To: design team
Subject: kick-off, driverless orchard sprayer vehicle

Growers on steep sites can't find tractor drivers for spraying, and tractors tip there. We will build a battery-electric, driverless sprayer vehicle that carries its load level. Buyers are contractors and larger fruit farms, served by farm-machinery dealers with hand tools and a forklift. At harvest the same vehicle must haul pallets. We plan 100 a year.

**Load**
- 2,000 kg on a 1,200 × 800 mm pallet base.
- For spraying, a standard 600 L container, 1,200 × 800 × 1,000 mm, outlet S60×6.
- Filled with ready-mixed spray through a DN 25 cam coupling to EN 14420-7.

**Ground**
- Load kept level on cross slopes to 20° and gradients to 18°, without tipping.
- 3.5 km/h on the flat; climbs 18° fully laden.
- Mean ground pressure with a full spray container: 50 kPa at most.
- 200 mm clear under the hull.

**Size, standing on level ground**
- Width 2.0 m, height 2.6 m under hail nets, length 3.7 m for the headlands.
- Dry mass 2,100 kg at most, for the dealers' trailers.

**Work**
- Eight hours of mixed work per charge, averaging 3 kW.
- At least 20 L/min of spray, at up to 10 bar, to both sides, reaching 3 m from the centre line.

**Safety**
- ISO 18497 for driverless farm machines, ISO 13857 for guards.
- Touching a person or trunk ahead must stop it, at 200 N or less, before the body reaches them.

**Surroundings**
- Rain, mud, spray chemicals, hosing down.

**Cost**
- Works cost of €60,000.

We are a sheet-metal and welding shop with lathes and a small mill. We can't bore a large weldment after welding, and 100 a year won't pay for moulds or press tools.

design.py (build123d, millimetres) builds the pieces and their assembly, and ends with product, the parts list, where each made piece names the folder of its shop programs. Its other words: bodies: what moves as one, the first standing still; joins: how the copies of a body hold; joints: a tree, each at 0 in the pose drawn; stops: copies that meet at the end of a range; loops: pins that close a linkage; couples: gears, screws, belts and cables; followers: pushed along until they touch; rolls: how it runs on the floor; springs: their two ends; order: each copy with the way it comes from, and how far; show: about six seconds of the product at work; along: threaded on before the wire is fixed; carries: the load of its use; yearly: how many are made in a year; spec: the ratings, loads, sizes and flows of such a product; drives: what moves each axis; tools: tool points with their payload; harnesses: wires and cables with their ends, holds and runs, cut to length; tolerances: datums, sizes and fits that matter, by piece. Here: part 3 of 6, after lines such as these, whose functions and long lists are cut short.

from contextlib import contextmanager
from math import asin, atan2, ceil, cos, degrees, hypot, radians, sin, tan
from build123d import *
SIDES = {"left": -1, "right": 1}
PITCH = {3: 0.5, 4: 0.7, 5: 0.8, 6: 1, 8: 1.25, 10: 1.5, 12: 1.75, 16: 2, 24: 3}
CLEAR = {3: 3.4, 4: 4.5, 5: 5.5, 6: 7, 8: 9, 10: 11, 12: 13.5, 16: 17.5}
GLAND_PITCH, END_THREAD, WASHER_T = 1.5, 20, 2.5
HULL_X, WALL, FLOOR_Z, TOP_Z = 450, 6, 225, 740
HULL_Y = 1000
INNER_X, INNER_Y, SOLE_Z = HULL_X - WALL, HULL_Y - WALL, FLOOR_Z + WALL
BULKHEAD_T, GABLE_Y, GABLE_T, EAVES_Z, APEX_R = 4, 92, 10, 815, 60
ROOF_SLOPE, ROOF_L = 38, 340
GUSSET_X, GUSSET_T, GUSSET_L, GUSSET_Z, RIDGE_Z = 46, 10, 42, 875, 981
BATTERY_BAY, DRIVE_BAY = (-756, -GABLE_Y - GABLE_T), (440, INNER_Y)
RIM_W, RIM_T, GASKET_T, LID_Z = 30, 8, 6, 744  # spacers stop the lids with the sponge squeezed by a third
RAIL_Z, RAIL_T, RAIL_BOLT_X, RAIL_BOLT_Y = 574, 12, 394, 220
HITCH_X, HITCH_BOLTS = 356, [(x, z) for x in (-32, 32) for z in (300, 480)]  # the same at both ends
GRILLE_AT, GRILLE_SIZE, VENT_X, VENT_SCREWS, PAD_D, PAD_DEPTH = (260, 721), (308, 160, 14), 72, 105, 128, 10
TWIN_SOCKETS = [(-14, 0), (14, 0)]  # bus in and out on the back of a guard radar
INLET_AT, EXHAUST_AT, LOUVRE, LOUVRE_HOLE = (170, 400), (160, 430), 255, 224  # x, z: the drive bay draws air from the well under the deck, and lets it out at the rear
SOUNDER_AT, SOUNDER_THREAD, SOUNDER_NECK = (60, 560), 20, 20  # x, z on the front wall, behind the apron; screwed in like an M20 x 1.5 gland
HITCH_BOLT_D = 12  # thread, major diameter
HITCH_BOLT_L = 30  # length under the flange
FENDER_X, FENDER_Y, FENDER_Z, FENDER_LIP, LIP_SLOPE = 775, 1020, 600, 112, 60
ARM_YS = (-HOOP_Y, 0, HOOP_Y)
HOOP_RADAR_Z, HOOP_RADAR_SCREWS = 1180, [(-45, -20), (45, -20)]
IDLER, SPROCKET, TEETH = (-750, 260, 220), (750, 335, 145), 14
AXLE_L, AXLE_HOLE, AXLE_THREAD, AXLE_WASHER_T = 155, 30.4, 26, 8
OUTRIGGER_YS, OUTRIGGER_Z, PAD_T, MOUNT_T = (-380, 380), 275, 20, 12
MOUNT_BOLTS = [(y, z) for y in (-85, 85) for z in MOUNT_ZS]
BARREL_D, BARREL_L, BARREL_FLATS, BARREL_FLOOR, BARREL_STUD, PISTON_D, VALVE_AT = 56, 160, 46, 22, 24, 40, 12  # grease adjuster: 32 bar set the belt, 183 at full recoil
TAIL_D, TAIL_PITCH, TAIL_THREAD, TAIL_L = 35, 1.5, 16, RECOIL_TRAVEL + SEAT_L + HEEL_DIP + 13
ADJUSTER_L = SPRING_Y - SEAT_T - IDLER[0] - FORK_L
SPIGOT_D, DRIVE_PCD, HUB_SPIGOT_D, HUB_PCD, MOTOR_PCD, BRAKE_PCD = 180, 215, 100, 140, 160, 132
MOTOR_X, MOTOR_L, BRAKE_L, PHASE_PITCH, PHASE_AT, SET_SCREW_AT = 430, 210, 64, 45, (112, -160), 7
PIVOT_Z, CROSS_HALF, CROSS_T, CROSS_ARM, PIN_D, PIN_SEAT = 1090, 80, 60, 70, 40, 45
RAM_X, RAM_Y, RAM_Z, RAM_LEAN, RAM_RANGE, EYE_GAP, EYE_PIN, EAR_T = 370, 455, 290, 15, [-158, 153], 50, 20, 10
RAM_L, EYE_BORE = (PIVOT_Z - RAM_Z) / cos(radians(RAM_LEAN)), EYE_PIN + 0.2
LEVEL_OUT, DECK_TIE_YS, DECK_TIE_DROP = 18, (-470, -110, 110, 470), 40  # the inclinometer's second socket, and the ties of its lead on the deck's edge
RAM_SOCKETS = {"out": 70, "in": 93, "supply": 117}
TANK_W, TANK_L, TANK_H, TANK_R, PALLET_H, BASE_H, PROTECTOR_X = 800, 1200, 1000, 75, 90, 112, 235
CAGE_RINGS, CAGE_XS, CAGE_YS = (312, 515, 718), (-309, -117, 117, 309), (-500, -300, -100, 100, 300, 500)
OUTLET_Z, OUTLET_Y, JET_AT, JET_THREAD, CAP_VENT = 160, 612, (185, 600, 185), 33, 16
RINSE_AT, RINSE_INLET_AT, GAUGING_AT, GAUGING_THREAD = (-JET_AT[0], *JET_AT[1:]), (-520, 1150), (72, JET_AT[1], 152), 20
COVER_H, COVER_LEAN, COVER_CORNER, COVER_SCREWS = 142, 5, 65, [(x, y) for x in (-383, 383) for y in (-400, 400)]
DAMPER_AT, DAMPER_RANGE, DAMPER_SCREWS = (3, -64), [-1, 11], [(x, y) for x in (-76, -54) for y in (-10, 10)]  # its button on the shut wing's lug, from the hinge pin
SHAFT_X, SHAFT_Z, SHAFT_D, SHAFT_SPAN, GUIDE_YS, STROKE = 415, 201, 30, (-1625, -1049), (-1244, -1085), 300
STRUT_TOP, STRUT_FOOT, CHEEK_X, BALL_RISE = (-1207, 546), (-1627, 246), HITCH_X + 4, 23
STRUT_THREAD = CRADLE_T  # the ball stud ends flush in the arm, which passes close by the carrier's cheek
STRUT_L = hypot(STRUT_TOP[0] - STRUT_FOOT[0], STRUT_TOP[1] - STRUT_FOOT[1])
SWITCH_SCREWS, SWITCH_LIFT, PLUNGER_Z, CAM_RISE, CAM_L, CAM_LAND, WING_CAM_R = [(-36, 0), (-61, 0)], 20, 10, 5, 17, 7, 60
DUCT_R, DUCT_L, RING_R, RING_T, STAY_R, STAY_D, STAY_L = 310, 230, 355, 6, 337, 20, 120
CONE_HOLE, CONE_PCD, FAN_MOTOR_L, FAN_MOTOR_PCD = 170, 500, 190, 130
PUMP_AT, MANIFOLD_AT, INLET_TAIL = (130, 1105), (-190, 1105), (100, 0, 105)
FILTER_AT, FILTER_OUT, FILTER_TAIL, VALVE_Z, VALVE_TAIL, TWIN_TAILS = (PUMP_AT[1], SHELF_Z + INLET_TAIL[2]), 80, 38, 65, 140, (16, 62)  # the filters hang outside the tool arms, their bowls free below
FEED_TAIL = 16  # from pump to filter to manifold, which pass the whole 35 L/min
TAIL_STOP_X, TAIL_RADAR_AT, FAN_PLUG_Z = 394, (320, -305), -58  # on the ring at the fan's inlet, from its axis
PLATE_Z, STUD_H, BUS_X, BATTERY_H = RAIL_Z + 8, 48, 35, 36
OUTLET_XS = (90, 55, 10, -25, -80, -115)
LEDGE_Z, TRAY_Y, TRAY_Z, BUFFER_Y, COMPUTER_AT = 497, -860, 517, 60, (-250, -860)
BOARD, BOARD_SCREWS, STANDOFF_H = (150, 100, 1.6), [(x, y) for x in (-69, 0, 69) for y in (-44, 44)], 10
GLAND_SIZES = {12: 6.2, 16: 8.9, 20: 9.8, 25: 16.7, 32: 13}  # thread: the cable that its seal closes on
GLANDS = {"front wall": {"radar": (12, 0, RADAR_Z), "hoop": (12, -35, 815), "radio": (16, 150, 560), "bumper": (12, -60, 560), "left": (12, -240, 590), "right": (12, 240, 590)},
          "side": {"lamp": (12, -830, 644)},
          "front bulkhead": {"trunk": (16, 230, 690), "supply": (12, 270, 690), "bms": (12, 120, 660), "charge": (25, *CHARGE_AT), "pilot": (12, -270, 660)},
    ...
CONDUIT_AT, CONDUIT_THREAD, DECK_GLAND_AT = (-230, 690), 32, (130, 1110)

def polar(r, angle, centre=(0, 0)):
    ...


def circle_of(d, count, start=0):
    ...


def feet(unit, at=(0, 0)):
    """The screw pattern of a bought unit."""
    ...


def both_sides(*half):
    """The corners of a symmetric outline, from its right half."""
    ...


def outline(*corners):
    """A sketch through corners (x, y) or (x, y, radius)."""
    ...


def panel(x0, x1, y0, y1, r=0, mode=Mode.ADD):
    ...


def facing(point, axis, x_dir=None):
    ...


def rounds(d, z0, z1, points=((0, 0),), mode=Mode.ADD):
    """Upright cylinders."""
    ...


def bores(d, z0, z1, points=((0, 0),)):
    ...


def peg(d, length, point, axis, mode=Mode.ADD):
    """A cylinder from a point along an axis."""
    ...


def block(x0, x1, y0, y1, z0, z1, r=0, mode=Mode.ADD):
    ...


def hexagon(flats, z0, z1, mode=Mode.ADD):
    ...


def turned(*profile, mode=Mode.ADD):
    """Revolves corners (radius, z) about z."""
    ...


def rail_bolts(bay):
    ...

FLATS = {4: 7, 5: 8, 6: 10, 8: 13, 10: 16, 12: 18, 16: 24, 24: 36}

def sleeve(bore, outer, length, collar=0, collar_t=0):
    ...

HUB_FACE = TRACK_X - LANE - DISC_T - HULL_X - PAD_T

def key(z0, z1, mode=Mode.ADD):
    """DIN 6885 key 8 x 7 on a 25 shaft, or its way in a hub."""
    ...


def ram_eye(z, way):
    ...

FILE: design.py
def make_actuator_case():  # origin in the lower eye
    with BuildPart() as case:
        block(-125, 40, -42, 42, 58, 130, 30)
        rounds(68, 130, 555)
        rounds(80, 130, 300, [(-82, 0)])
        for z in RAM_SOCKETS.values():
            peg(12, 14, (-123, 0, z), (-1, 0, 0))
        bores(40.1, 100, 555)
        ram_eye(0, 1)
    return case.part


def make_actuator_rod():
    with BuildPart() as rod:
        rounds(40, RAM_L - 510, RAM_L - 60)
        ram_eye(RAM_L, -1)
    return rod.part


def make_actuator_eye_ball():
    with BuildPart() as ball:
        Sphere(20)
        rounds(25, 0.4 - EYE_GAP / 2, EYE_GAP / 2 - 0.4)
        bores(EYE_PIN, -EYE_GAP, EYE_GAP)
    return ball.part


def ball_socket(x, way):
    rounds(24, BALL_RISE - 4, BALL_RISE + 12, [(x, 0)])
    peg(14, 20, (x + way * 9, 0, BALL_RISE), (way, 0, 0))
    with Locations((x, 0, BALL_RISE)):
        Sphere(6.6, mode=Mode.SUBTRACT)


def make_gas_spring_stud():
    with BuildPart() as stud:
        hexagon(13, 0, 10)
        rounds(8, -STRUT_THREAD, BALL_RISE)
        with Locations((0, 0, BALL_RISE)):
            Sphere(6.5)
    return stud.part


def make_gas_spring_tube():
    with BuildPart() as tube:
        peg(36, 262, (28, 0, BALL_RISE), (1, 0, 0))
        peg(10.2, 256, (34, 0, BALL_RISE), (1, 0, 0), Mode.SUBTRACT)
        ball_socket(0, 1)
    return tube.part


def make_gas_spring_rod():
    with BuildPart() as rod:
        peg(42, 235, (STRUT_L - 26, 0, BALL_RISE), (-1, 0, 0))  # dirt shroud
        peg(38, 232, (STRUT_L - 29, 0, BALL_RISE), (-1, 0, 0), Mode.SUBTRACT)
        peg(10, 250, (STRUT_L - 26, 0, BALL_RISE), (-1, 0, 0))
        ball_socket(STRUT_L, -1)
    return rod.part


def make_wing_damper():  # origin under the tip of the button, which the shut wing holds in
    with BuildPart() as damper:
        block(-82, -48, -16, 16, 0, 18, 2)
        peg(14, 76, (-8, 0, PLUNGER_Z), (-1, 0, 0))
        peg(5.1, 34, (-8, 0, PLUNGER_Z), (-1, 0, 0), Mode.SUBTRACT)
        bores(CLEAR[4], 0, 18, DAMPER_SCREWS)
    return damper.part


def make_wing_damper_plunger():
    with BuildPart() as plunger:
        peg(12, 7, (0, 0, PLUNGER_Z), (-1, 0, 0))
        fillet(plunger.faces().sort_by(Axis.X)[-1].edges(), 2)
        peg(5, 40, (0, 0, PLUNGER_Z), (-1, 0, 0))
    return plunger.part


def make_linear_bush():  # z = 0 on its seat, the shaft along y
    with BuildPart() as bush:
        extrude(Plane.XZ * outline(*both_sides((39, 0), (39, 49), (22, 49), (16, 59.5))), 36, both=True)
        peg(SHAFT_D + 0.04, 72, (0, -36, 30), (0, 1, 0), Mode.SUBTRACT)
        bores(8, 0, 18, feet("guide"))
    return bush.part


# ---------------------------------------------------------------- Container; z = 0 on the deck

def tank_ring(inset, width, z0, z1, edge=0):
    with BuildPart(mode=Mode.PRIVATE) as ring:
        with BuildSketch(Plane.XY.offset(z0)):
            RectangleRounded(TANK_W - 2 * inset, TANK_L - 2 * inset, TANK_R - inset)
            RectangleRounded(TANK_W - 2 * (inset + width), TANK_L - 2 * (inset + width), TANK_R - inset - width, mode=Mode.SUBTRACT)
        extrude(amount=z1 - z0)
        if edge:
            fillet(ring.faces().filter_by(Axis.Z).edges(), edge)
    return ring.part


def make_tank_pallet():
    with BuildPart() as pallet:
        add(tank_ring(18, 3, BASE_H, 245))  # corner protectors
        block(-PROTECTOR_X, PROTECTOR_X, -TANK_L, TANK_L, BASE_H, 245, mode=Mode.SUBTRACT)
        block(-TANK_W, TANK_W, -430, 430, BASE_H, 245, mode=Mode.SUBTRACT)
        with Locations(*[(i * (PROTECTOR_X + x), j * (TANK_L / 2 - 16), 176) for x in (12, 42, 88) for i in (-1, 1) for j in (-1, 1)]):
            Box(6, 6, 128)  # their ribs
        block(18 - TANK_W / 2, TANK_W / 2 - 18, 18 - TANK_L / 2, TANK_L / 2 - 18, PALLET_H, BASE_H, TANK_R - 18)
        block(-TANK_W / 2, TANK_W / 2, -TANK_L / 2, TANK_L / 2, PALLET_H - 8, PALLET_H, TANK_R)
        for x0, x1 in ((-TANK_W / 2, -190), (-85, 85), (190, TANK_W / 2)):
            for y0, y1 in ((-TANK_L / 2, -400), (-80, 80), (400, TANK_L / 2)):
                block(x0, x1, y0, y1, 0, PALLET_H - 8, 35)
    return pallet.part


def make_tank_cage():
    bars = [*((x, s * (TANK_L / 2 - 12), 0) for x in CAGE_XS for s in (-1, 1)), *((s * (TANK_W / 2 - 12), y, 90) for y in CAGE_YS for s in (-1, 1))]
    with BuildPart() as cage:
        with BuildSketch(Plane.XY.offset(BASE_H)):
            with Locations(*[Location((x, y), turn) for x, y, turn in bars]):
                RectangleRounded(18, 12, 4)
        extrude(amount=TANK_H - 32 - BASE_H)
        add([tank_ring(0, 18, PALLET_H, BASE_H), *(tank_ring(-4, 14, z - 9, z + 9, 5) for z in CAGE_RINGS)])
    return cage.part


def make_tank_top_frame():
    with BuildPart() as frame:
        add(tank_ring(-16, 50, TANK_H - 32, TANK_H, 8))
        for y in (-220, 220):
            block(30 - TANK_W / 2, TANK_W / 2 - 30, y - 10, y + 10, TANK_H - 30, TANK_H - 12)  # tie bars over the bottle
        bores(CLEAR[6], TANK_H - 32, TANK_H, COVER_SCREWS)
        bores(14, TANK_H - 32, TANK_H - 8, COVER_SCREWS)
    return frame.part


def make_tank_bottle():
    x, y, top = TANK_W / 2 - 21, TANK_L / 2 - 21, TANK_H - 30

    def skin(wall):
        with BuildPart(mode=Mode.PRIVATE) as body:
            block(wall - x, x - wall, wall - y, y - wall, BASE_H + wall, top - wall, TANK_R - 15 - wall)
            fillet(body.faces().sort_by(Axis.Z)[-1].edges(), 50 - wall)
            fillet(body.faces().sort_by(Axis.Z)[0].edges(), 14 - wall)
        return body.part

    with BuildPart() as bottle:
        add(skin(0))
        rounds(165, top - 2, top + 30)  # DN 150 filler, S165 x 7
        peg(60, OUTLET_Y - y + 2, (0, y - 2, OUTLET_Z), (0, 1, 0))  # S60 x 6 outlet
        levels = (BASE_H, *CAGE_RINGS, top - 28)
        with BuildSketch(*(Plane((0, s * y, 0), x_dir=(-s, 0, 0), z_dir=(0, s, 0)) for s in (-1, 1))):  # cushions between the bars
            for x0, x1 in zip(CAGE_XS, CAGE_XS[1:]):
                for z0, z1 in zip(levels, levels[1:]):
                    reach = PROTECTOR_X - 8 if z0 == BASE_H else x
                    panel(max(x0 + 28, -reach), min(x1 - 28, reach), z0 + 28, z1 - 28, 18)
        extrude(amount=4, taper=45)
        bosses = ((JET_AT, JET_THREAD), (RINSE_AT, JET_THREAD), (GAUGING_AT, GAUGING_THREAD))  # spin-welded, for agitator, rinse head and level sensor
        for at, d in bosses:
            peg(d + 17, at[1] - y + 2, at, (0, -1, 0))
        add(skin(3), mode=Mode.SUBTRACT)
        for at, d in bosses:
            peg(d, 30, at, (0, -1, 0), Mode.SUBTRACT)
        bores(145, top - 5, top + 30)
        peg(48, 60, (0, y - 10, OUTLET_Z), (0, 1, 0), Mode.SUBTRACT)
    return bottle.part


def make_filler_cap():
    with BuildPart() as cap:
        turned((82.5, -22), (90, -22), (90, 6, 3), (0, 6), (0, 0), (82.5, 0))
        turned((0, 6), (14, 6), (14, 26), (24, 26), (24, 12), (27, 12), (27, 30, 3), (0, 30))  # hooded breather: the tank is filled from below
        bores(CAP_VENT, 0, 26)
        peg(12, 30, (0, -15, 19), (0, 1, 0), Mode.SUBTRACT)
        with Locations((0, 0, -10)), PolarLocations(91, 12):
            Box(6, 10, 24)
    return cap.part


def make_outlet_valve():  # z = 0 on the outlet's mouth, the hose tail toward +x
    with BuildPart() as valve:
        turned((30, -18), (38, -18), (38, 8), (34, 12), (34, 58), (20, 70), (20, 118, 6), (0, 118), (0, 0), (30, 0))
        peg(19, 45, (0, 0, 98), (1, 0, 0))
        peg(24, 42, (0, 0, 34), (0, 1, 0))
        bores(30, 0, 108)
        peg(15, 45, (0, 0, 98), (1, 0, 0), Mode.SUBTRACT)
        peg(12.1, 42, (0, 0, 34), (0, 1, 0), Mode.SUBTRACT)
        with Locations((0, 0, 34)):
            Sphere(26.05, mode=Mode.SUBTRACT)
    return valve.part


def make_outlet_valve_ball():
    with BuildPart() as ball:
        with Locations((0, 0, 34)):
            Sphere(26)
        peg(12, 46, (0, 0, 34), (0, 1, 0))
        block(-10, 10, 42.2, 52, 20, 125, 3)
        bores(30, 0, 70)
    return ball.part


def make_agitator():  # z = 0 on the bottle's boss, the hose tail toward +x
    with BuildPart() as jet:
        turned((0, -110), (14, -110), (14, -18), (JET_THREAD / 2, -18), (JET_THREAD / 2, 0), (15, 0), (15, 112, 5), (0, 112))
        hexagon(41, 0, 12)
        peg(13, 45, (0, 0, 98), (1, 0, 0))
        turned((0, -110), (12, -110), (7, -65), (11, -50), (11, -32), (2.5, -32), (6, -20), (6, 104), (0, 104), mode=Mode.SUBTRACT)
        peg(14, 30, (0, -15, -42), (0, 1, 0), Mode.SUBTRACT)
        peg(9, 45, (0, 0, 98), (1, 0, 0), Mode.SUBTRACT)
    return jet.part


def make_rinse_head():  # z = 0 on the bottle's boss, the hose tail toward +x
    with BuildPart() as head:
        turned((0, -300), (15, -300, 10), (15, -260), (10, -255), (10, -18), (JET_THREAD / 2, -18), (JET_THREAD / 2, 0), (15, 0), (15, 60, 5), (0, 60))
        hexagon(41, 0, 12)
        peg(10, 45, (0, 0, 46), (1, 0, 0))
        bores(12, -288, 52)
        peg(7, 45, (0, 0, 46), (1, 0, 0), Mode.SUBTRACT)
        peg(4, 30, (0, -15, -278), (0, 1, 0), Mode.SUBTRACT)
    return head.part


def make_rinse_inlet():  # z = 0 on the end frame, the hose tail toward +y
    with BuildPart() as inlet:
        block(-34, 34, -16, 16, 0, 14, 8)
        turned((0, 14), (14, 14), (14, 42), (8, 42), (8, 50), (6.5, 52), (8, 54), (8, 64), (0, 64))
        peg(10, 45, (0, 0, 28), (0, 1, 0))
        bores(9, 22, 64)
        peg(7, 45, (0, 0, 28), (0, 1, 0), Mode.SUBTRACT)
        bores(6, 0, 14, feet("rinse"))
    return inlet.part


def make_level_sensor():  # z = 0 on the bottle's boss
    with BuildPart() as sensor:
        turned((0, -20), (GAUGING_THREAD / 2, -20), (GAUGING_THREAD / 2, 0), (12, 0), (12, 50), (6, 50), (6, 62), (0, 62))
        hexagon(27, 0, 10)
    return sensor.part


# ---------------------------------------------------------------- Lamps, sensors and switches

def housing(w, h, depth, corner, edge, z=0):
    """A case with rounded corners and a rounded face."""
    with BuildPart(mode=Mode.PRIVATE) as case:
        block(-w / 2, w / 2, -h / 2, h / 2, z, depth, corner)
        fillet(case.faces().sort_by(Axis.Z)[-1].edges(), edge)
    add(case.part)


def make_deck_lamp():
    with BuildPart() as lamp:
        housing(112, 94, 48, 42, 8)
        block(-23, 23, -23, 23, 42, 48, 8, Mode.SUBTRACT)
        block(-26, 26, -26, 26, 42, 44, 8, Mode.SUBTRACT)
        rounds(12, -16, 0)
        bores(5, 0, 12, feet("lamp"))
    return lamp.part


def make_deck_lamp_lens():
    with BuildPart() as lens:
        housing(46, 46, 50, 8, 2, 42)
        block(-26, 26, -26, 26, 42, 44, 8)
    return lens.part


def make_fender_lamp():  # z = 0 on the fender, origin at its screw
    with BuildPart() as lamp:
        add(facing((0, -25, 44), (0, -1, 0)) * revolve(Plane.XZ * outline((0, 0), (24, 0, 6), (38, 22, 10), (38, 48), (22, 48), (22, 46), (25, 46), (25, 44), (0, 44)), Axis.Z, mode=Mode.PRIVATE))
        block(-18, 18, -60, 14, 0, 8, 8)
        block(-12, 12, -58, -35, 8, 18)
        peg(12, 12, (0, -25, 44), (0, 1, 0))
        bores(CLEAR[8], 0, 8)
    return lamp.part


def make_fender_lamp_lens():
    with BuildPart() as lens:
        turned((0, 0), (25, 0), (25, 2), (22, 2), (22, 5), (12, 10, 20), (0, 10))
    return lens.part


def make_hoop_radar():
    with BuildPart() as radar:
        housing(124, 88, 45, 10, 6)
        peg(12, 12, (0, -44, 25), (0, -1, 0))
        bores(5, 0, 12, HOOP_RADAR_SCREWS)
    return radar.part


def make_row_radar():
    with BuildPart() as radar:
        housing(176, 102, 42, 8, 5)
        rounds(12, -12, 0)
        bores(5, 0, 12, feet("radar"))
    return radar.part


def make_guard_radar():
    with BuildPart() as radar:
        housing(124, 80, 40, 10, 6)
        rounds(12, -16, 0, TWIN_SOCKETS)
        bores(5, 0, 12, feet("guard radar"))
    return radar.part


def make_radio_box():
    with BuildPart() as box:
        block(-115, 115, -75, 75, 0, 62, 10)
        block(-113.5, 113.5, -73.5, 73.5, 62, 64, 9)  # the lid's seam
        housing(230, 150, 85, 10, 5, 64)
        bores(9, 79, 85, [(x, y) for x in (-101, 101) for y in (-61, 61)])
        peg(20, 66, (0, 75, 35), (0, 1, 0))  # aerial
        peg(12, 12, (100, -75, 12), (0, -1, 0))
        bores(5, 0, 12, feet("radio"))
    return box.part

def make_inclinometer():
    with BuildPart() as sensor:
        housing(76, 56, 30, 6, 3)
        rounds(12, -16, 0, [(0, 0), (LEVEL_OUT, 0)])
        bores(5, 0, 12, feet("level"))
    return sensor.part


def make_stop_button_body():  # z = 0 on the panel's face
    with BuildPart() as body:
        turned((0, -20), (11, -20), (11, 0), (14.75, 0), (14.75, 11), (7.1, 11), (7.1, 0), (0, 0))
    return body.part


def make_stop_button_head():
    with BuildPart() as head:
        turned((0, 5), (7, 5), (7, 20), (15, 20), (15, 39, 6), (0, 39))
    return head.part


def make_stop_button_nut():
    return sleeve(22, 29, 6)


def make_stop_button_contacts():
    with BuildPart() as contacts:
        block(-14, 14, -19, 19, -47, -14, 2)
        rounds(12, -57, -47)
        bores(22, -20, -14)
    return contacts.part


def make_limit_switch():  # origin under the tip of the free plunger
    with BuildPart() as switch:
        block(-71, -18, -11, 11, 0, 18, 2)
        peg(12, 10, (-18, 0, PLUNGER_Z), (1, 0, 0))
        peg(7.1, 24, (-32, 0, PLUNGER_Z), (1, 0, 0), Mode.SUBTRACT)
        bores(CLEAR[4], 0, 18, SWITCH_SCREWS)
    return switch.part


def make_limit_switch_plunger():
    with BuildPart() as plunger:
        peg(7, 22.5, (-3.5, 0, PLUNGER_Z), (-1, 0, 0))
        with Locations((-3.5, 0, PLUNGER_Z)):
            Sphere(3.5, rotation=(0, 90, 0))
    return plunger.part


def make_junction_box():  # z = 0 on its seat, through which the fifth socket passes
    with BuildPart() as box:
        housing(70, 100, 26, 8, 3)
        for y in (-20, 20):
            peg(12, 90, (-45, y, 13), (1, 0, 0))
        rounds(12, -18, 0)
        bores(5, 0, 12, feet("junction"))
    return box.part


# ---------------------------------------------------------------- Supply and control

def base(unit, w, length):
    """A unit's foot plate, with the holes for its screws."""
    block(-w / 2, w / 2, -length / 2, length / 2, 0, 6, 4)
    bores(CLEAR[6 if unit in ("pump", "manifold") else 5], 0, 6, feet(unit))


def studs(d, points, z=STUD_H):
    rounds(2.4 * d, z - 10, z, points)
    rounds(d, z, z + 16, points)
    with BuildSketch(Plane.XY.offset(z + 3), mode=Mode.PRIVATE) as nuts:  # they clamp the cables' lugs
        with Locations(*points):
            RegularPolygon(FLATS[d] / 2, 6, major_radius=False)
    extrude(nuts.sketch, 0.8 * d)


def make_battery():  # z = 0 under its ears
    with BuildPart() as pack:
        block(-370, 370, -280, 280, -335, BATTERY_H, 12)
        block(-411, 411, -250, 250, 0, 8, 10)
        block(-360, 200, -120, -40, BATTERY_H, 112, 6)  # management board and its sockets
        block(-70, 70, 170, 230, BATTERY_H, BATTERY_H + 10, 6)
        studs(10, [(-BUS_X, 200), (BUS_X, 200)], STUD_H + 8)
        for x in (-320, 320):  # lifting eyes
            peg(64, 12, (x - 6, 0, BATTERY_H + 24), (1, 0, 0))
            peg(36, 12, (x - 6, 0, BATTERY_H + 24), (1, 0, 0), Mode.SUBTRACT)
        bores(CLEAR[12], 0, 8, rail_bolts((0, 0)))
    return pack.part


def make_inverter():
    with BuildPart() as inverter:
        base("inverter", 242, 132)
        block(-106, 106, -64, 64, 6, STUD_H - 10, 8)
        block(-106, 106, -25, 64, STUD_H - 10, 62, 8)
        studs(8, [(k * PHASE_PITCH, -47) for k in range(-2, 3)])
    return inverter.part


def make_main_fuse():
    with BuildPart() as holder:
        base("fuse", 40, 132)
        block(-18, 18, -48, 48, 6, STUD_H - 10, 4)
        block(-11, 11, -20, 20, STUD_H - 10, STUD_H + 4)
        studs(10, [(0, -32), (0, 32)])
    return holder.part


def make_contactor():
    with BuildPart() as contactor:
        base("contactor", 88, 50)
        block(-28, 28, -40, 40, 6, STUD_H - 10, 20)
        block(-22, 22, -2, 2, STUD_H - 10, STUD_H + 16)
        studs(10, [(0, -22), (0, 22)])
    return contactor.part


def make_distributor():
    with BuildPart() as distributor:
        base("distributor", 342, 90)
        block(-156, 156, -42, 42, 6, STUD_H - 10, 5)
        block(-135, 110, -38, 4, STUD_H - 10, STUD_H + 6, 4)  # cover of the branch fuses
        studs(10, [(140, -22), (140, 22)])
        studs(8, [(x, 26) for x in OUTLET_XS])
    return distributor.part


def finned(w, length, high):
    block(-w / 2, w / 2, -length / 2, length / 2, 6, high, 4)
    with Locations((0, 0, high)), GridLocations(10, 0, int(w / 10) - 1, 1):
        Box(5, length, 14, mode=Mode.SUBTRACT)


def make_converter():
    with BuildPart() as converter:
        base("converter", 70, 150)
        finned(70, 120, 46)
    return converter.part


def make_brake_chopper():
    with BuildPart() as chopper:
        base("chopper", 200, 80)
        finned(168, 80, 52)
    return chopper.part


def make_computer():
    with BuildPart() as computer:
        base("computer", 202, 120)
        finned(170, 120, 62)
    return computer.part


def make_safety_relay():
    with BuildPart() as relay:
        base("relay", 206, 70)
        housing(170, 70, 50, 4, 2, 6)
    return relay.part


def make_isolator():  # z = 0 on the wall's inner face, the knob outside
    with BuildPart() as body:
        block(-52, 52, -38, 38, -45, 0, 6)
        rounds(56, 0, 10)
        for x in (-BUS_X, BUS_X):
            block(x - 12, x + 12, 0, 4, -82, -45)
            peg(10, 16, (x, 4, -68), (0, 1, 0))
        bores(12.1, -20, 10)
        bores(20.2, -20, -14.8)
        bores(5, -14, 0, feet("isolator"))
    return body.part


def make_isolator_knob():
    with BuildPart() as knob:
        turned((0, -19.8), (10, -19.8), (10, -15), (6, -15), (6, 10.2), (27, 10.2), (27, 18), (0, 18))
        block(-7, 7, -26, 26, 18, 40, 5)
    return knob.part


def make_charge_socket():
    with BuildPart() as socket:
        block(-29, 29, -29, 29, 0, 4, 6)
        turned((0, -40), (20, -40), (20, 4), (24, 4), (24, 24, 4), (0, 24))
        bores(CLEAR[5], 0, 4, feet("charge"))
    return socket.part


def make_sounder():  # z = 0 on the wall's face
    with BuildPart() as sounder:
        turned((0, -SOUNDER_NECK), (SOUNDER_THREAD / 2, -SOUNDER_NECK), (SOUNDER_THREAD / 2, 0), (25, 0), (25, 30, 4), (0, 30))
        bores(12, 22, 30)
    return sounder.part


def make_bay_fan():
    with BuildPart() as frame:
        block(-60, 60, -60, 60, 0, 25, 6)
        bores(116, 0, 25)
        rounds(44, 21, 25)
        with Locations((0, 0, 23.5)), PolarLocations(40, 4, 45):
            Box(40, 5, 3)
        rounds(8, 6, 21)
        bores(CLEAR[4], 0, 25, [(i * VENT_SCREWS / 2, j * VENT_SCREWS / 2) for i in (-1, 1) for j in (-1, 1)])
    return frame.part


def blades(count, z, *stations):
    """Twisted blades through stations (radius, chord, thickness, angle)."""
    sections = [Plane.YZ.offset(r) * Pos(0, z) * Rot(Z=angle) * Face(Wire([Edge.make_ellipse(chord / 2, t / 2)])) for r, chord, t, angle in stations]
    blade = loft(sections, mode=Mode.PRIVATE)
    with PolarLocations(0, count):
        add(blade)


def make_bay_fan_rotor():
    with BuildPart() as rotor:
        rounds(44, 2, 20.8)
        blades(7, 11, (18, 17, 2, 50), (54, 30, 1.5, 28))
        bores(8.1, 5.8, 21)
    return rotor.part


def louvre():
    """z = 0 on the wall's outer face."""
    flange_, hood = LOUVRE / 2, LOUVRE_HOLE / 2
    block(-flange_, flange_, -flange_, flange_, 0, 6, 6)
    block(-hood, hood, -hood, hood, 6, 22, 10)
    block(8 - hood, hood - 8, 8 - hood, hood - 8, 0, 14, 4, Mode.SUBTRACT)
    with Locations((0, 0, 18)), GridLocations(0, 22, 1, 8):
        Box(200, 12, 26, rotation=(45, 0, 0), mode=Mode.SUBTRACT)
    bores(CLEAR[5], 0, 6, feet("louvre"))


def make_outlet_filter():
    with BuildPart() as outlet:
        louvre()
    return outlet.part


def make_filter_fan():
    half = LOUVRE_HOLE / 2 - 1
    with BuildPart() as frame:
        louvre()
        block(-half, half, -half, half, -30, 0, 10)
        rounds(200, -55, -30)
        bores(190, -55, 0)
        rounds(70, -55, -49)
        with Locations((0, 0, -52.5)), PolarLocations(65, 4, 45):
            Box(64, 8, 5)
        rounds(8, -49, -15)
    return frame.part


def make_filter_fan_rotor():
    with BuildPart() as rotor:
        rounds(70, -48.8, -5)
        blades(5, -25, (28, 30, 3, 50), (88, 56, 2, 28))
        bores(8.1, -49, -14.8)
    return rotor.part


# ---------------------------------------------------------------- Bought parts of the air-blast kit

def make_fan_motor_stator():  # z = 0 on the back plate
    with BuildPart() as motor:
        turned((0, -14), (42, -14), (42, 0), (80, 0), (80, 40), (70, 40), (70, FAN_MOTOR_L - 10), (50, FAN_MOTOR_L), (12.6, FAN_MOTOR_L), (12.6, 165), (42.6, 165), (42.6, 60), (12.6, 60), (12.6, 40), (0, 40))
        with Locations((0, 0, 105)), PolarLocations(74, 18):
            Box(11, 4, 130)
        block(-28, 28, -29, 29, FAN_PLUG_Z - 42, -14, 3)  # the driver's sockets
        for y in (-12, 12):
            peg(12, 12, (-28, y, -31), (-1, 0, 0))
        bores(8, 0, 20, circle_of(FAN_MOTOR_PCD, 4, 45))
    return motor.part


def make_fan_motor_rotor():
    tip = FAN_MOTOR_L + 58
    with BuildPart() as rotor:
        turned((0, 41), (12.5, 41), (12.5, 60.3), (42, 60.3), (42, 164.7), (12.5, 164.7), (12.5, FAN_MOTOR_L + 2), (16, FAN_MOTOR_L + 2), (16, FAN_MOTOR_L + 10), (12.5, FAN_MOTOR_L + 10), (12.5, tip), (0, tip))
        key(FAN_MOTOR_L + 14, tip - 4)
        bores(8, tip - 20, tip)
    return rotor.part


def make_impeller():
    with BuildPart() as impeller:
        turned((0, 0), (95, 0), (95, 60, 8), (80, 60), (80, 20), (28, 20), (28, 50), (0, 50))
        blades(8, 30, (84, 66, 10, 45), (190, 92, 7, 30), (DUCT_R - 9, 84, 4, 20))
        bores(25, 0, 50)
        key(0, 50, Mode.SUBTRACT)
    return impeller.part


def make_spray_pump():
    with BuildPart() as pump:
        base("pump", 180, 140)
        block(-60, 60, -35, 35, 6, 40)
        peg(104, 170, (-130, 0, 75), (1, 0, 0))  # motor
        peg(128, 66, (0, 0, 75), (1, 0, 0))  # diaphragm head
        peg(19, 40, INLET_TAIL, (-1, 0, 0))
        rounds(FEED_TAIL, 130, 170, [(33, 0)])
        block(-120, -15, -25, 25, 110, 135, 5)  # driver
    return pump.part


def make_valve_manifold():
    with BuildPart() as manifold:
        base("manifold", 220, 100)
        block(-90, 90, -25, 25, 6, 56, 6)
        rounds(10, 56, 90, [(-75, 0), (40, 0)])
        rounds(FEED_TAIL, 56, 90, [(75, 0)])
        rounds(36, 56, 112, [(-40, 0), (2, 0)])  # coils of the section valves
        peg(36, 30, (90, 0, 34), (1, 0, 0))  # regulator
        rounds(13, 34, 90, [(108, 0)])  # its bypass
        peg(22, 40, (-40, -25, 32), (0, -1, 0))  # pressure sensor
    return manifold.part


def line_filter(d, drop):
    """Origin on the tool arm's outer face, +x outward. The bowl unscrews downward."""
    block(0, FILTER_OUT, -20, 20, -18, 18)
    block(0, 18, -44, 44, -18, 18, 4)
    with Locations((FILTER_OUT, 0)):
        rounds(d + 10, -22, 28)
        rounds(d + 18, -42, -22)  # ring nut
        rounds(d, -drop, -42)
        with Locations((0, 0, -32)), PolarLocations(d / 2 + 9, 12):
            Box(6, 6, 20)
    for y, z in feet("filter"):
        peg(8, 16, (0, y, z), (1, 0, 0), Mode.SUBTRACT)


def make_pressure_filter():
    with BuildPart() as body:
        line_filter(52, 125)
        rounds(FEED_TAIL, 28, TWIN_TAILS[1], [(FILTER_OUT, s * TWIN_TAILS[0]) for s in (-1, 1)])
    return body.part


def make_suction_filter():  # its valve turns the tank's hose to the strainer, or shuts that off and opens the coupling for filling and draining
    centre = (FILTER_OUT, 0, VALVE_Z)
    with BuildPart() as body:
        line_filter(70, 135)
        peg(19, FILTER_TAIL, (0, 0, 0), (-1, 0, 0))
        rounds(60, 28, VALVE_Z + 35, [centre[:2]])
        rounds(19, VALVE_Z, VALVE_TAIL, [centre[:2]])
        peg(24, 36, centre, (1, 0, 0))
        for d, y, length in ((36.6, 0, 55), (29, 55, 11), (36.6, 66, 12)):  # EN 14420-7 cam coupling, DN 25
            peg(d, length, (FILTER_OUT, y, VALVE_Z), (0, 1, 0))
        peg(15, FILTER_TAIL + FILTER_OUT, (-FILTER_TAIL, 0, 0), (1, 0, 0), Mode.SUBTRACT)
        bores(60, -130, 15, [centre[:2]])
        bores(15, 0, VALVE_TAIL, [centre[:2]])
        peg(18, 78, centre, (0, 1, 0), Mode.SUBTRACT)
        peg(12.1, 36, centre, (1, 0, 0), Mode.SUBTRACT)
        with Locations(centre):
            Sphere(22.05, mode=Mode.SUBTRACT)
    return body.part


def make_suction_valve_ball():  # T bore; origin in the ball's middle
    with BuildPart() as ball:
        Sphere(22)
        peg(12, 40, (0, 0, 0), (1, 0, 0))
        block(36.2, 46, -9, 9, -12, 75, 3)
        bores(16, -22, 22)
        peg(15, 22, (0, 0, 0), (0, -1, 0), Mode.SUBTRACT)
    return ball.part


def make_hose_nipple():
    with BuildPart() as nipple:
        rounds(10, -10, 54)
        hexagon(14, 0, 8)
        bores(7, -10, 54)
    return nipple.part


def make_nozzle():
    with BuildPart() as nozzle:
        turned((0, -10), (5, -10), (5, 0), (8, 0), (8, 14), (11, 14), (11, 28), (6, 32), (0, 32))
        hexagon(17, 0, 8)
        turned((0, -10), (3, -10), (3, 27), (0.75, 29), (0.75, 32), (0, 32), mode=Mode.SUBTRACT)
    return nozzle.part


# ---------------------------------------------------------------- Parts list

RED, BLACK, BARE, ZINC = "#b3161f paint", "black paint", "aluminium", "zinc steel"
S235, S355, C45, STAINLESS = "mild steel S235", "structural steel S355", "steel C45", "stainless steel 304"
SHEET_ALU, BAR_ALU = "aluminium 5052-H32", "aluminium 6061-T6"
PIECES = {}


def made(material, finish, *names):
    for name in names:
        PIECES[name] = {"folder": name.lower().replace(" ", "_"), "material": material, "finish": finish}


def bought(text, *parts):
    """A unit as sold; each part is (name, material, finish, grams, threads...)."""
    for name, material, finish, grams, *threads in parts:
        PIECES[name] = {"bought": text, "material": material, "finish": finish, "grams": grams, **({"threads": sum(threads, [])} if threads else {})}


def thread(d, z0, z1, points=((0, 0),), male=False, pitch=None):
    return [{"male": male, "d": d, "pitch": pitch or PITCH[d], "from": [x, y, z0], "to": [x, y, z1]} for x, y in points]


made(S235, RED, "Front wall", "Rear wall", "Front bulkhead", "Rear bulkhead", "Battery rim", "Drive rim",
     "Trestle roof", "Tray ledge", "Fender arm", "Fender gusset", "Left fender", "Right fender", "Front hoop", "Rear hoop", "Hoop foot", "Hoop bracket",
     "Front end frame", "Rear end frame", "Level box", "Guard web", "Air shroud", "Pallet post", "Lashing plate", "Tool foot", "Tool arm", "Pump shelf", "Fan back plate", "Fan duct", "Duct ring", "Tail ring")
made(S355, RED, "Front gable", "Rear gable", "Actuator beam", "Deck rib", "Horn rail", "Pallet clamp", "Clamp jaw", "Neck gusset", "Trestle web", "Trestle ridge", "Hitch pad", "Beam pad", "Drive ring", "Deck joist", "Deck stringer", "Deck tie", "Deck lug", "Deck ear",
     "Hull floor", "Left hull side", "Right hull side", "Side rib", "Bay rail", "Deck plate", "Track beam", "Beam cheek", "Beam end plate", "Rod guide", "Spring roof", "Outrigger", "Outrigger plate", "Outrigger gusset")
made(S355, BLACK, "Idler hub", "Idler disc", "Fork leg", "Fork bridge", "Sprocket spacer", "Sprocket disc", "Pivot cross", "Fan guard", "Outlet guard")
made(S235, BLACK, "Side guard")
made(S235, ZINC, "Roller spacer", "Idler spacer", "Electronics tray", "Stop plate")
made("wear steel 450 HB", BLACK, "Sprocket", "Idler slider")
made(C45, BLACK, "Track roller")
made(C45, ZINC, "Wheel axle")
made(S355, ZINC, "Spring seat", "Spring heel", "Recoil sleeve", "Pivot boss")
made("alloy steel 42CrMo4", "chrome", "Pivot pin")
made("alloy steel 42CrMo4", ZINC, "Bolt sleeve")
made("hardened shaft steel", "chrome", "Bumper shaft")
made("spring steel", BLACK, "Recoil spring")
made("spring steel", "galvanised steel", "Return spring")
made(STAINLESS, "stainless steel", "Grille", "Duct stay", "Nozzle pipe", "Pipe cap", "Pipe post", "Pipe socket", "Switch cam")
made("stainless steel 420", "stainless steel", "Seal collar")
made(SHEET_ALU, BARE, "Carrier foot", "Carrier cheek", "Guide plate", "Cradle arm", "Strut lug", "Filter frame", "Carrier head", "Apron bar", "Apron", "Apron rod", "Left track guard", "Right track guard", "Guard rib", "Guard brace", "Bumper bar",
     "Left wing", "Right wing", "Upper bar lug", "Lower bar lug", "Wing lug", "Bar anchor", "Wing anchor", "Gauge ear", "Radar stand", "Cooling plate")
made(SHEET_ALU, RED, "Tank cover", "Battery lid", "Drive lid", "Hood")
made(BAR_ALU, BARE, "Shaft shoe")
made("aluminium 6063-T6", BARE, "Heat sink")
made("aluminium 3003-H14", BARE, "Deflector")
made("rubber EPDM", "black rubber", "Shaft buffer")
made("foam", "black rubber", "Battery gasket", "Drive gasket", "Bar foam", "Wing foam")  # closed-cell EPDM; on bar and wings soft enough to give 12 at 200 N
made("FR4", "green", "Controller board")
made(S355, ZINC, "Axle washer", "Idler keeper")

PIECES.update({"Clinch nut": {"bought": "CLINCH M6"}, "Set screw": {"bought": "ISO4026 M3x5"},
               "Washer": {"bought": "ISO7089 M12", "finish": ZINC}})
bought("deep groove ball bearing 6306-2RS C3, 30 x 72 x 19", ("Wheel bearing inner", "bearing steel 100Cr6", "steel", 130), ("Wheel bearing outer", "bearing steel 100Cr6", "steel", 220))
bought("taper roller bearing 30306, 30 x 72 x 20.75", ("Idler bearing inner", "bearing steel 100Cr6", "steel", 261), ("Idler bearing outer", "bearing steel 100Cr6", "steel", 129))
bought("laminated shim ring 30 x 42, stainless, 4 thick before peeling", ("Wheel shim", STAINLESS, "stainless steel", 11))
bought("laminated shim ring 40 x 50, stainless, 4 thick before peeling", ("Pivot shim", STAINLESS, "stainless steel", 17))
bought("hardened pull dowel ISO 8735, 16 m6 x 32, stainless", ("Frame dowel", "stainless steel 420", "stainless steel", 45))
bought("grease track adjuster, piston 40, stroke 110, 400 bar, with seal and wiper",
       ("Adjuster barrel", "steel", BLACK, 1750, thread(BARREL_STUD, 0, -BARREL_STUD, male=True),
        [{"male": False, "d": 10, "pitch": 1, "from": [0, BARREL_FLATS / 2, VALVE_AT], "to": [0, BARREL_FLATS / 2 - 12, VALVE_AT]}]),
       ("Adjuster piston", "steel", "chrome", 1440, thread(12, ADJUSTER_L, ADJUSTER_L - AXLE_THREAD)))
bought("fill and release valve M10 x 1 for track adjusters, with grease nipple, stainless", ("Grease valve", STAINLESS, "stainless steel", 50, thread(10, 0, -10, male=True, pitch=1)))
bought("triple-lip shaft seal for mud, 40 x 72 x 10, NBR on a steel case", ("Wheel seal", "rubber NBR", "black rubber", 45))
bought("hex flange bolt M12 x 30, class 8.8, zinc plated, DIN 6921, with thread lock", ("Hitch bolt", "steel", ZINC, 49.5, thread(HITCH_BOLT_D, -3.5, -HITCH_BOLT_L, male=True)))
bought("self-locking slotted nut GUK M35 x 1.5", ("Cage nut", "steel", ZINC, 75, thread(TAIL_D, 0, 11, pitch=TAIL_PITCH)))
bought("shoulder screw ISO 7379, 20 x 70, M16", ("Actuator pin", "steel", ZINC, 280, thread(16, -70, -92, male=True)))
bought("shoulder screw ISO 7379, 12 x 80, M10, stainless", ("Wing pin", STAINLESS, "stainless steel", 95, thread(10, -80, -96, male=True)))
bought("spherical plain bearing GE 40 UK-2RS, 40 x 62 x 28, PTFE lined and sealed", ("Pivot bearing inner", "bearing steel 100Cr6", "chrome", 160), ("Pivot bearing outer", "bearing steel 100Cr6", "steel", 160))
bought("flanged polymer bush 12 x 14 x 7, flange 20", ("Wing bush", "acetal (POM)", "black plastic", 1))
bought("stainless round spacer 12.3 x 20 x 6", ("Wing spacer", STAINLESS, "stainless steel", 9))
bought("flanged polymer bush 16 x 18 x 11, flange 24", ("Float bush", "acetal (POM)", "black plastic", 1))
bought("shoulder screw ISO 7379, 16 x 20, M12, stainless", ("Float pin", STAINLESS, "stainless steel", 80, thread(12, -20, -38, male=True)))
bought("shouldered wheel axle 19.8 x 70, M16, stainless", ("Gauge pin", STAINLESS, "stainless steel", 280, thread(16, -70, -92, male=True)))
bought("solid wheel 160 x 40, bore 20, plain bearing, rubber, 135 kg",
       ("Gauge wheel centre", "PA6", "black plastic", 218), ("Gauge wheel tread", "rubber", "black rubber", 370), ("Gauge wheel bush", "PA6", "grey plastic", 26))
bought("passive junction box, four M12 ports in series on two channels, IP67", ("Junction box", "PBT-GF30", "black plastic", 180, thread(5, 0, 12, feet("junction"))))
bought("washer 8.4 x 36 x 3, stainless", ("Impeller washer", STAINLESS, "stainless steel", 23))
bought("hexagon standoff M3 x 10, male and female", ("Board standoff", "steel", ZINC, 2, thread(3, 0, -6, male=True), thread(3, STANDOFF_H, 3)))
bought("hexagon standoff M5 x 40, male and female", ("Box standoff", "steel", ZINC, 16, thread(5, 0, -12, male=True), thread(5, 40, 28)))
bought("hexagon standoff M5 x 120, male and female", ("Mast stay", "steel", ZINC, 52, thread(5, 0, -12, male=True), thread(5, 120, 108)))
bought("aluminium round spacer M4 x 20, plain, outside 8", ("Switch spacer", "aluminium", BARE, 2))
bought("aluminium round spacer M6 x 4, plain, outside 12", ("Lid spacer", "aluminium", BARE, 1))
bought("self-adhesive closed-cell EPDM sponge strip 25 x 6", ("Hood gasket", "foam", "black rubber", 70))
bought("water-repellent filter mat G4, 128 x 10, IP54", ("Filter pad", "felt", "black felt", 5))
bought("membrane breather vent M12 x 1.5, IP68", ("Breather", "PA6", "black plastic", 3, thread(12, 0, -10, male=True, pitch=GLAND_PITCH)))
bought("rubber buffer mount 25 x 20 M6, stud and tapped hole", ("Tray buffer", "rubber NR", "black rubber", 25, thread(6, 0, -10, male=True), thread(6, 20, 10)))
bought("parabolic rubber buffer 50 x 66, stud M8", ("Deck buffer", "rubber CR", "black rubber", 130, thread(8, 0, -20, male=True)))
for size in GLAND_SIZES:
    bought(f"cable gland M{size} x 1.5, IP68" + ", with a seal for three cables" * (size == 32), (f"Gland M{size}", "PA6", "black plastic", size - 8, thread(size, 0, -8, male=True, pitch=GLAND_PITCH)))
bought("conduit gland M32 x 1.5 for 23 mm conduit, IP68, with a seal for two cables", ("Conduit gland", "PA6", "black plastic", 30, thread(CONDUIT_THREAD, 0, -8, male=True, pitch=GLAND_PITCH)))
for size in sorted({size for wall in ("front bulkhead", "rear bulkhead") for size, *_ in GLANDS[wall].values()}):
    bought(f"gland lock nut M{size} x 1.5", (f"Gland nut M{size}", "PA6", "black plastic", 1, thread(size, 0, 4, pitch=GLAND_PITCH)))
bought("rubber track belt 230 x 72 x 60, steel cords and inserts", ("Rubber track", "rubber NR", "black rubber", 62000))
bought("planetary gearbox, wheel drive 60:1, 1400 N m, 2000 N m peak, with taper roller bearings, metal face seal and towing disconnect",
       ("Gearbox case", "ductile iron", BLACK, 20000, thread(8, -40, -22, circle_of(MOTOR_PCD, 4, 45))),
       ("Gearbox hub", "alloy steel 42CrMo4", BLACK, 15000, thread(12, HUB_FACE, 107.5, circle_of(HUB_PCD, 8, 22.5))),
       ("Gearbox input", "case-hardening steel 16MnCr5", "steel", 300))
bought("permanent-magnet traction motor 48 V 5 kW, 24 N m to 2000 rpm, field weakened to 4000 rpm, 50 N m peak, keyed shaft, Pt1000 in the winding",
       ("Track motor stator", "aluminium", "dark grey paint", 14000, thread(6, -MOTOR_L, 20 - MOTOR_L, circle_of(BRAKE_PCD, 3, 30))), ("Track motor rotor", "steel", "steel", 6000))
bought("spring-applied brake 32 N m, 24 V 40 W, bore 25", ("Brake body", "steel", ZINC, 5500, thread(5, BRAKE_L, BRAKE_L - 12, circle_of(76, 2))), ("Brake disc", "steel", "blackened steel", 500))
bought("hollow-shaft sine encoder 58 mm, 5 V, bore 10", ("Encoder body", "aluminium", BLACK, 220),
       ("Encoder hub", "steel", "steel", 40, [{"male": False, "d": 3, "pitch": PITCH[3], "from": [0, 10, SET_SCREW_AT], "to": [0, 5, SET_SCREW_AT]}]))
bought("electric linear actuator 48 V, 16000 N, 20000 N peak, holds 25000 N, 20 mm/s, stroke 400, ball screw, with driver, brake, encoder, end switches, wiper and spherical eyes",
       ("Actuator case", "aluminium", BLACK, 11000), ("Actuator rod", STAINLESS, "blackened steel", 3000), ("Actuator eye ball", "bearing steel 100Cr6", "chrome", 190))
bought("gas spring 10/36, stroke 200, length 520, 60 N, ball sockets and shroud", ("Gas spring stud", "steel", ZINC, 25, thread(8, 0, -STRUT_THREAD, male=True)),
       ("Gas spring tube", "steel", BLACK, 420), ("Gas spring rod", "steel", BLACK, 220))
bought("hydraulic shock absorber M14, stroke 12, 20 J a stroke, for side loads to 15 degrees, stainless, with wiper, button and foot block",
       ("Wing damper", STAINLESS, "stainless steel", 150), ("Wing damper plunger", STAINLESS, "stainless steel", 10))
bought("housed linear ball bush 30 with self-aligning load plates and double-lip wipers, block 78 x 72 x 59.5, 4800 N", ("Linear bush", "aluminium", BARE, 735, thread(8, 0, 18, feet("guide"))))
bought("intermediate bulk container 600 L, 1200 x 800 x 1000, with three bosses and breather cap", ("Tank pallet", "HDPE", "black plastic", 14000), ("Tank cage", "galvanised steel", "#8e9092 paint", 16000),
       ("Tank top frame", "galvanised steel", "#3a3a3c paint", 5000), ("Filler cap", "HDPE", "black plastic", 250, thread(165, 0, -22, pitch=7)),
       ("Tank bottle", "HDPE, UV stabilised", "#e6e6e8 plastic", 14000, thread(165, TANK_H, TANK_H - 24, male=True, pitch=7),
        [{"male": True, "d": 60, "pitch": 6, "from": [0, OUTLET_Y, OUTLET_Z], "to": [0, OUTLET_Y - 24, OUTLET_Z]},
         *({"male": False, "d": d, "pitch": pitch, "from": at, "to": [at[0], at[1] - 24, at[2]]} for at, d, pitch in ((JET_AT, JET_THREAD, 2), (RINSE_AT, JET_THREAD, 2), (GAUGING_AT, GAUGING_THREAD, 1.5)))]))
bought("rotating tank rinse head M33 x 2 on a 300 lance, 25 L/min at 3 bar, with FKM sealing ring and swivel elbow for 10 mm hose",
       ("Rinse head", "PP", "black plastic", 160, thread(JET_THREAD, 0, -18, male=True, pitch=2)))
bought("wall elbow with water quick coupling and double check valve, for 10 mm hose", ("Rinse inlet", "stainless steel 316", "stainless steel", 330, thread(6, 0, 14, feet("rinse"))))
bought("hydrostatic level sensor 0 to 100 mbar, flush diaphragm M20 x 1.5 with FKM sealing ring, 24 V 1 W, CAN, IP67",
       ("Level sensor", "stainless steel 316", "stainless steel", 150, thread(GAUGING_THREAD, 0, -20, male=True, pitch=1.5)))
bought("venturi agitator M33 x 2, 5 mm jet, moves four times its feed, with non-return valve, FKM sealing ring and swivel elbow for 13 mm hose",
       ("Agitator", "PP", "black plastic", 140, thread(JET_THREAD, 0, -18, male=True, pitch=2)))
bought("container ball valve S60 x 6 with 19 mm hose elbow", ("Outlet valve", "PP", "black plastic", 260, thread(60, -18, 0, pitch=6)), ("Outlet valve ball", "PP", "red plastic", 70))
bought("LED work lamp 24 V 18 W, IP67", ("Deck lamp", "aluminium", BLACK, 420, thread(5, 0, 12, feet("lamp"))), ("Deck lamp lens", "PC", "white plastic", 18))
bought("LED lamp 24 V 10 W on a foot, IP67", ("Fender lamp", "aluminium", BLACK, 300), ("Fender lamp lens", "PC", "white plastic", 15))
bought("obstacle radar 77 GHz, 24 V 4 W, CAN, IP67", ("Hoop radar", "ASA", "white plastic", 380, thread(5, 0, 12, HOOP_RADAR_SCREWS)))
bought("FMCW row radar 24 V 10 W, CAN, IP67", ("Row radar", "ASA", "#857868 plastic", 750, thread(5, 0, 12, feet("radar"))))
bought("person-detecting radar 77 GHz, 160 degrees, PL d, 24 V 4 W, CANopen Safety, IP67, with panel seal and a cap on its spare socket",
       ("Guard radar", "ASA", "black plastic", 380, thread(5, 0, 12, feet("guard radar"))))
bought("radio remote receiver with two stop contacts, two hold-to-run outputs and aerial, 24 V 6 W, CAN, IP66", ("Radio box", "ASA", "#aeb3b3 plastic", 1300, thread(5, 0, 12, feet("radio"))))
bought("two-axis inclinometer 24 V 1 W, CAN, IP67", ("Inclinometer", "aluminium", BLACK, 200, thread(5, 0, 12, feet("level"))))
bought("emergency stop button 22 mm, 30 mm head, for panels to 6 mm, 2 NC in a sealed block with M12 socket, IP67 on both sides", ("Stop button body", "PA6", "black plastic", 14, thread(22, -0.5, -13, male=True, pitch=1.5)),
       ("Stop button head", "PA6", "red plastic", 9), ("Stop button nut", "PA6", "grey plastic", 4, thread(22, 0, 6, pitch=1.5)), ("Stop button contacts", "PA6", "grey plastic", 28))
bought("ball-plunger limit switch, two NC contacts with direct opening (IEC 60947-5-1 K), 24 V 3 A, IP67, with lead", ("Limit switch", "zinc", BLACK, 90), ("Limit switch plunger", STAINLESS, "stainless steel", 8))
bought("LiFePO4 battery 51.2 V 600 Ah with BMS protection, thermistors and 400 A fuse; charge port with its own 50 A fuse and a relay that the pilot closes", ("Battery", "steel", "dark grey paint", 350000))
bought("motor inverter 48 V, 110 A, 275 A peak, with two-channel safe torque off, motor temperature input, separately fed brake output and CAN", ("Inverter", "aluminium", BARE, 2800))
bought("braking chopper with 0.25 ohm resistor, fed by the bus alone, cuts in at 59 V, takes 15 kJ a stop", ("Brake chopper", "aluminium", BARE, 1300))
bought("fuse 350 A 80 V in its holder", ("Main fuse", "PBT-GF30 V0", "black plastic", 250))
bought("main contactor 80 V 400 A, breaks 2000 A, coil 24 V 6 W, with mirror contact, switched precharge and 10 A fused tap", ("Contactor", "PBT-GF30 V0", "black plastic", 550))
bought("fused distributor 80 V 400 A: 150 A, 150 A, 100 A, 80 A, 20 A, 15 A and 15 A", ("Distributor", "PBT-GF30 V0", "blue plastic", 2000))
bought("isolated DC converter 48 V to 24 V 300 W, three outlets fused at 7.5 A, IP67", ("Converter", "aluminium", BARE, 900))
bought("navigation computer 24 V 40 W, sealed, with inertial unit", ("Computer", "aluminium", BLACK, 1700))
bought("configurable two-channel safety relay 24 V 4 W, PL e, CAN: stop, touch, mute and contactor feedback inputs, eight safe outputs of 2 A with off-delay", ("Safety relay", "PA6 V0", "yellow plastic", 520))
bought("battery isolator switch 80 V 400 A, lockable, with panel seal", ("Isolator", "PBT-GF30 V0", "black plastic", 600, thread(5, 0, -14, feet("isolator"))), ("Isolator knob", "PA6", "red plastic", 40))
bought("charge socket 60 V 50 A with pilot contacts and cap", ("Charge socket", "PA6-GF30 V0", "dark grey plastic", 150))
bought("piezo warning sounder 24 V 1 W, 105 dB at 1 m, neck M20 x 1.5, IP67 in front, with panel seal and plug-in screw terminals",
       ("Sounder", "PA6", "black plastic", 50, thread(SOUNDER_THREAD, 0, -SOUNDER_NECK, male=True, pitch=GLAND_PITCH)))
bought("fan 120 x 25, 24 V 4 W, IP55", ("Bay fan", "PBT-GF30", "black plastic", 120), ("Bay fan rotor", "PBT-GF30", "black plastic", 60))
bought("flat filter fan 255 x 255, 24 V 10 W, 120 m3/h through its outlet filter, IP55", ("Filter fan", "ASA", "dark grey plastic", 1100), ("Filter fan rotor", "PBT-GF30", "black plastic", 350))
bought("outlet filter 255 x 255 with louvre, IP55", ("Outlet filter", "ASA", "dark grey plastic", 450))
bought("brushless fan motor 48 V 3 kW, 2400 rpm, 12 N m, with driver, encoder and sealed 100 A hood socket, IP67",
       ("Fan motor stator", "aluminium", "dark grey paint", 10500, thread(8, 0, 20, circle_of(FAN_MOTOR_PCD, 4, 45))), ("Fan motor rotor", "steel", "steel", 4800, thread(8, FAN_MOTOR_L + 58, FAN_MOTOR_L + 38)))
bought("axial impeller 600 mm, eight blades, keyed bore 25", ("Impeller", "PA6-GF30", "black plastic", 3200))
bought("diaphragm pump 48 V 850 W, 35 L/min at 10 bar, with relief valve and CAN driver", ("Spray pump", "PP-GF30", "dark grey plastic", 10500))
bought("valve manifold: bypass regulator, two solenoid section valves 24 V 10 W, three-wire pressure sensor 0 to 10 V", ("Valve manifold", "PP-GF30", "black plastic", 1900))
FILTER_THREADS = [{"male": False, "d": 8, "pitch": PITCH[8], "from": [0, y, z], "to": [16, y, z]} for y, z in feet("filter")]
bought("pressure line filter 80 mesh, 15 bar, for 16 mm hose, with brass M8 inserts", ("Pressure filter", "PP-GF30", "black plastic", 420, FILTER_THREADS))
bought("suction filter 50 mesh with three-way ball valve and DN 25 cam coupling, for 19 mm hose, with brass M8 inserts",
       ("Suction filter", "PP-GF30", "black plastic", 850, FILTER_THREADS), ("Suction valve ball", "PP-GF30", "red plastic", 60))
bought("hose nipple M10 x 1 for 10 mm hose, with FKM sealing ring", ("Hose nipple", "stainless steel 316", "stainless steel", 28, thread(10, 0, -10, male=True, pitch=1)))
bought("grommet for a 20 mm hole in 3 mm sheet", ("Grommet", "rubber EPDM", "black rubber", 3))
bought("hollow-cone nozzle M10 x 1, 2 L/min at 10 bar, with anti-drip check valve and FKM sealing ring", ("Nozzle", "stainless steel 316", "stainless steel", 55, thread(10, 0, -10, male=True, pitch=1)))

# ---------------------------------------------------------------- Places, joins and joints, in the order of assembly

UP, DOWN, FORE, AFT, ACROSS = (0, 0, 1), (0, 0, -1), (0, -1, 0), (0, 1, 0), (1, 0, 0)
PAST_NECK = [[0, 0, 125], [0, -100, 0], [0, 0, 600]]  # the way onto the battery bay, between the bulkhead and the gable's gussets
PLACES, BODIES, ORDER = {}, {"hull": []}, [[]]
JOINS, JOINTS, STOPS, LOOPS, COUPLES, SPRINGS, DRIVES, FOLLOWERS, WHEELS, GLAND_AT = [], [], [], [], [], [], [], [], [], {}


def crosswise(y, x=0, z=0):
    """A plate that stands across the machine, its thickness forward of y."""
    return facing((x, y, z), FORE)


def lengthwise(x, t=0, y=0, z=0):
    """A plate that stands along the machine, its thickness t about x."""
    return facing((x - t / 2, y, z), ACROSS)


def outward(s, x, y, z):
    return facing((s * x, y, z), (s, 0, 0), (0, s, 0))


def either_way(s, x, y, z, t):
    """A level plate with its middle at z; on the left it lies the other way up."""
    return Pos(x, y, z) * Rot(Y=90 - 90 * s) * Pos(Z=-t / 2)


def spread(place, points, z=0):
    return [place * Pos(x, y, z) for x, y in points]


def flipped(places):
    return [place * Rot(X=180) for place in places]


def copy_of(name, place=Location(), body="hull"):
    PLACES.setdefault(name, []).append(place)
    BODIES.setdefault(body, []).append(f"{name}-{len(PLACES[name])}")
    return BODIES[body][-1]


def step(copies, way, travel=0):
    """way: where the copies come from, a list of moves from their place outward, or a word."""
    how = {"in_place": way} if isinstance(way, str) else {"path": way} if isinstance(way, list) else {"from": way, "travel": travel}
    ORDER[-1].append({"put": copies, **how})
    return copies


def put(name, place=Location(), way=UP, travel=1200, body="hull", **joins):
    """One copy, one step; weld=[...], press=[...] name what it is joined to."""
    this, = step([copy_of(name, place, body)], way, travel)
    JOINS.extend([this, other, kind] for kind, others in joins.items() for other in others)
    return this


def drive_in(name, places, body="hull", travel=None, then=None):
    """Screws and nuts, each along its own axis. then: gives the further moves out of a confined place, from its position."""
    kind, _, size = name.rpartition(" ")
    standard = {"Cap screw": "ISO4762", "Button screw": "ISO7380", "Hex bolt": "ISO4017", "Lock nut": "ISO10511"}.get(kind)
    if standard:
        lock = "" if kind == "Lock nut" else " with nylon patch" if size.startswith("M5") else " with thread lock"  # M5 goes into plastic cases; the liquid lock also seals holes that reach into the bays
        PIECES[name] = {"bought": f"{standard} {size}{lock}", "finish": ZINC}
    axis = tuple(round(v, 4) for v in Plane(places[0]).z_dir)
    travel = travel or int(size.partition("x")[2] or 25) + 3
    if then:
        return [step([copy_of(name, place, body)], [[travel * v for v in axis], *then(place.position)])[0] for place in places]
    return step([copy_of(name, place, body) for place in places], axis, travel)


def over_fender(at):
    """The way out from under the deck."""
    return [[0, 0, 940 - at.Z], [1500 if at.X > 0 else -1500, 0, 0]]


def under_deck(_):
    return [[0, 40, 0], [0, 0, -400]]


def lifted_out(shift):
    return lambda _: [[0, shift, 0], [0, 0, 1200]]


@contextmanager
def aside(name, way=UP, travel=1500):
    """What is put inside this block is built on the bench, and then fitted as one."""
    ORDER.append([])
    yield
    steps = ORDER.pop()
    ORDER[-1].append({"group": name, "steps": steps})
    step([f"@{name}"], way, travel)


def joint(name, kind, on, at, axis, span=None, moves=None, **more):
    JOINTS.append({"name": name, "type": kind, "on": on, "moves": moves or name, "at": list(at), "axis": list(axis), **({"range": span} if span else {}), **more})


def pivot_place(angle, distance):
    """On one of the cross's four arms, z outward and y up."""
    x, y = polar(1, angle)
    return facing((x * distance, y * distance, PIVOT_Z), (x, y, 0), (-y, x, 0))


RAM_AXIS, EYE_AXIS = (0, *polar(1, 90 - RAM_LEAN)), (0, *polar(1, -RAM_LEAN))


def eye_place(s, down=0):
    """On an actuator's axis, so far below its upper eye; y along the pins."""
    return Pos(s * RAM_X, RAM_Y, PIVOT_Z) * Rot(X=-RAM_LEAN) * Pos(Z=-down)


def clevis(s, down=0):
    return [eye_place(s, down) * crosswise(y) for y in (-EYE_GAP / 2, EYE_GAP / 2 + EAR_T)]


def roof_place(s):
    x, z = polar(ROOF_L / 2, 180 - ROOF_SLOPE, (INNER_X, EAVES_Z))
    return Pos(s * x, 0, z) * Rot(Y=s * ROOF_SLOPE) * Pos(Z=-2 * WALL)

def weld_hull():  # MIG fillets, in a staggered order
    floor = put("Hull floor", Pos(Z=FLOOR_Z))
    gables = [put("Front gable", crosswise(-GABLE_Y), weld=[floor]), put("Rear gable", crosswise(GABLE_Y + GABLE_T), weld=[floor])]
    for gable_, angle, way in zip(gables, (270, 90), (FORE, AFT)):
        for x in (-GUSSET_X, GUSSET_X):
            put("Neck gusset", Rot(Z=angle - 90) * lengthwise(x, GUSSET_T, GABLE_Y + GABLE_T), way, weld=[gable_])
    ties = [put("Trestle web", lengthwise(s * GUSSET_X, WALL), (s, 0, 0), weld=gables) for s in (-1, 1)]
    put("Trestle ridge", Pos(Z=RIDGE_Z), ACROSS, weld=[*gables, *ties])
    fore = put("Front bulkhead", crosswise(BATTERY_BAY[0]), weld=[floor])
    aft = put("Rear bulkhead", crosswise(DRIVE_BAY[0]), weld=[floor])
    sides = [put(f"{side.title()} hull side", lengthwise(s * (HULL_X - WALL / 2), WALL), (s, 0, 0), weld=[floor, fore, aft, *gables]) for side, s in SIDES.items()]
    for place in clevis(0, RAM_L):
        put("Actuator beam", place, RAM_AXIS, weld=sides)
    for s, side in zip((-1, 1), sides):
        turn, out = Rot(Z=90 - 90 * s), (s, 0, 0)
        put("Tray ledge", Pos(s * RAIL_BOLT_X, TRAY_Y, LEDGE_Z - RIM_T) * turn, weld=[side])
        for bay, middle, half in ((BATTERY_BAY, OUTRIGGER_YS[0], MOUNT_BOLTS[-1][0]), (DRIVE_BAY, SPROCKET[0], DRIVE_PCD / 2)):
            webs = [put("Side rib", Pos(Y=middle + y) * turn * crosswise(EAR_T / 2), weld=[side, floor]) for y in (-half, half)]
            put("Bay rail", Pos(s * RAIL_BOLT_X, sum(bay) / 2, RAIL_Z - RAIL_T) * turn, weld=[side, *webs])
        for y in OUTRIGGER_YS:
            put("Beam pad", outward(s, HULL_X, y, 0), out, weld=[side])
        put("Drive ring", outward(s, HULL_X, *SPROCKET[:2]), out, weld=[side])
        for y in ARM_YS:
            arm = put("Fender arm", Pos(0, y, FENDER_Z - 11) * turn, out, weld=[side])
            put("Fender gusset", Pos(0, y, FENDER_Z - 11) * turn * crosswise(-12, HULL_X), out, weld=[side, arm])
        put("Trestle roof", roof_place(s), weld=gables)
    walls = [put("Front wall", crosswise(-INNER_Y), FORE, weld=[floor, *sides]), put("Rear wall", crosswise(HULL_Y), AFT, weld=[floor, *sides])]
    for wall, y in zip(walls, (12 - INNER_Y, INNER_Y)):
        for s in (-1, 1):
            put("Hitch pad", crosswise(y, s * HITCH_X), weld=[wall])
    put("Battery rim", Pos(0, sum(BATTERY_BAY) / 2, TOP_Z - RIM_T), PAST_NECK, weld=[*sides, fore, gables[0]])
    put("Drive rim", Pos(0, sum(DRIVE_BAY) / 2, TOP_Z - RIM_T), weld=[*sides, aft, walls[1]])
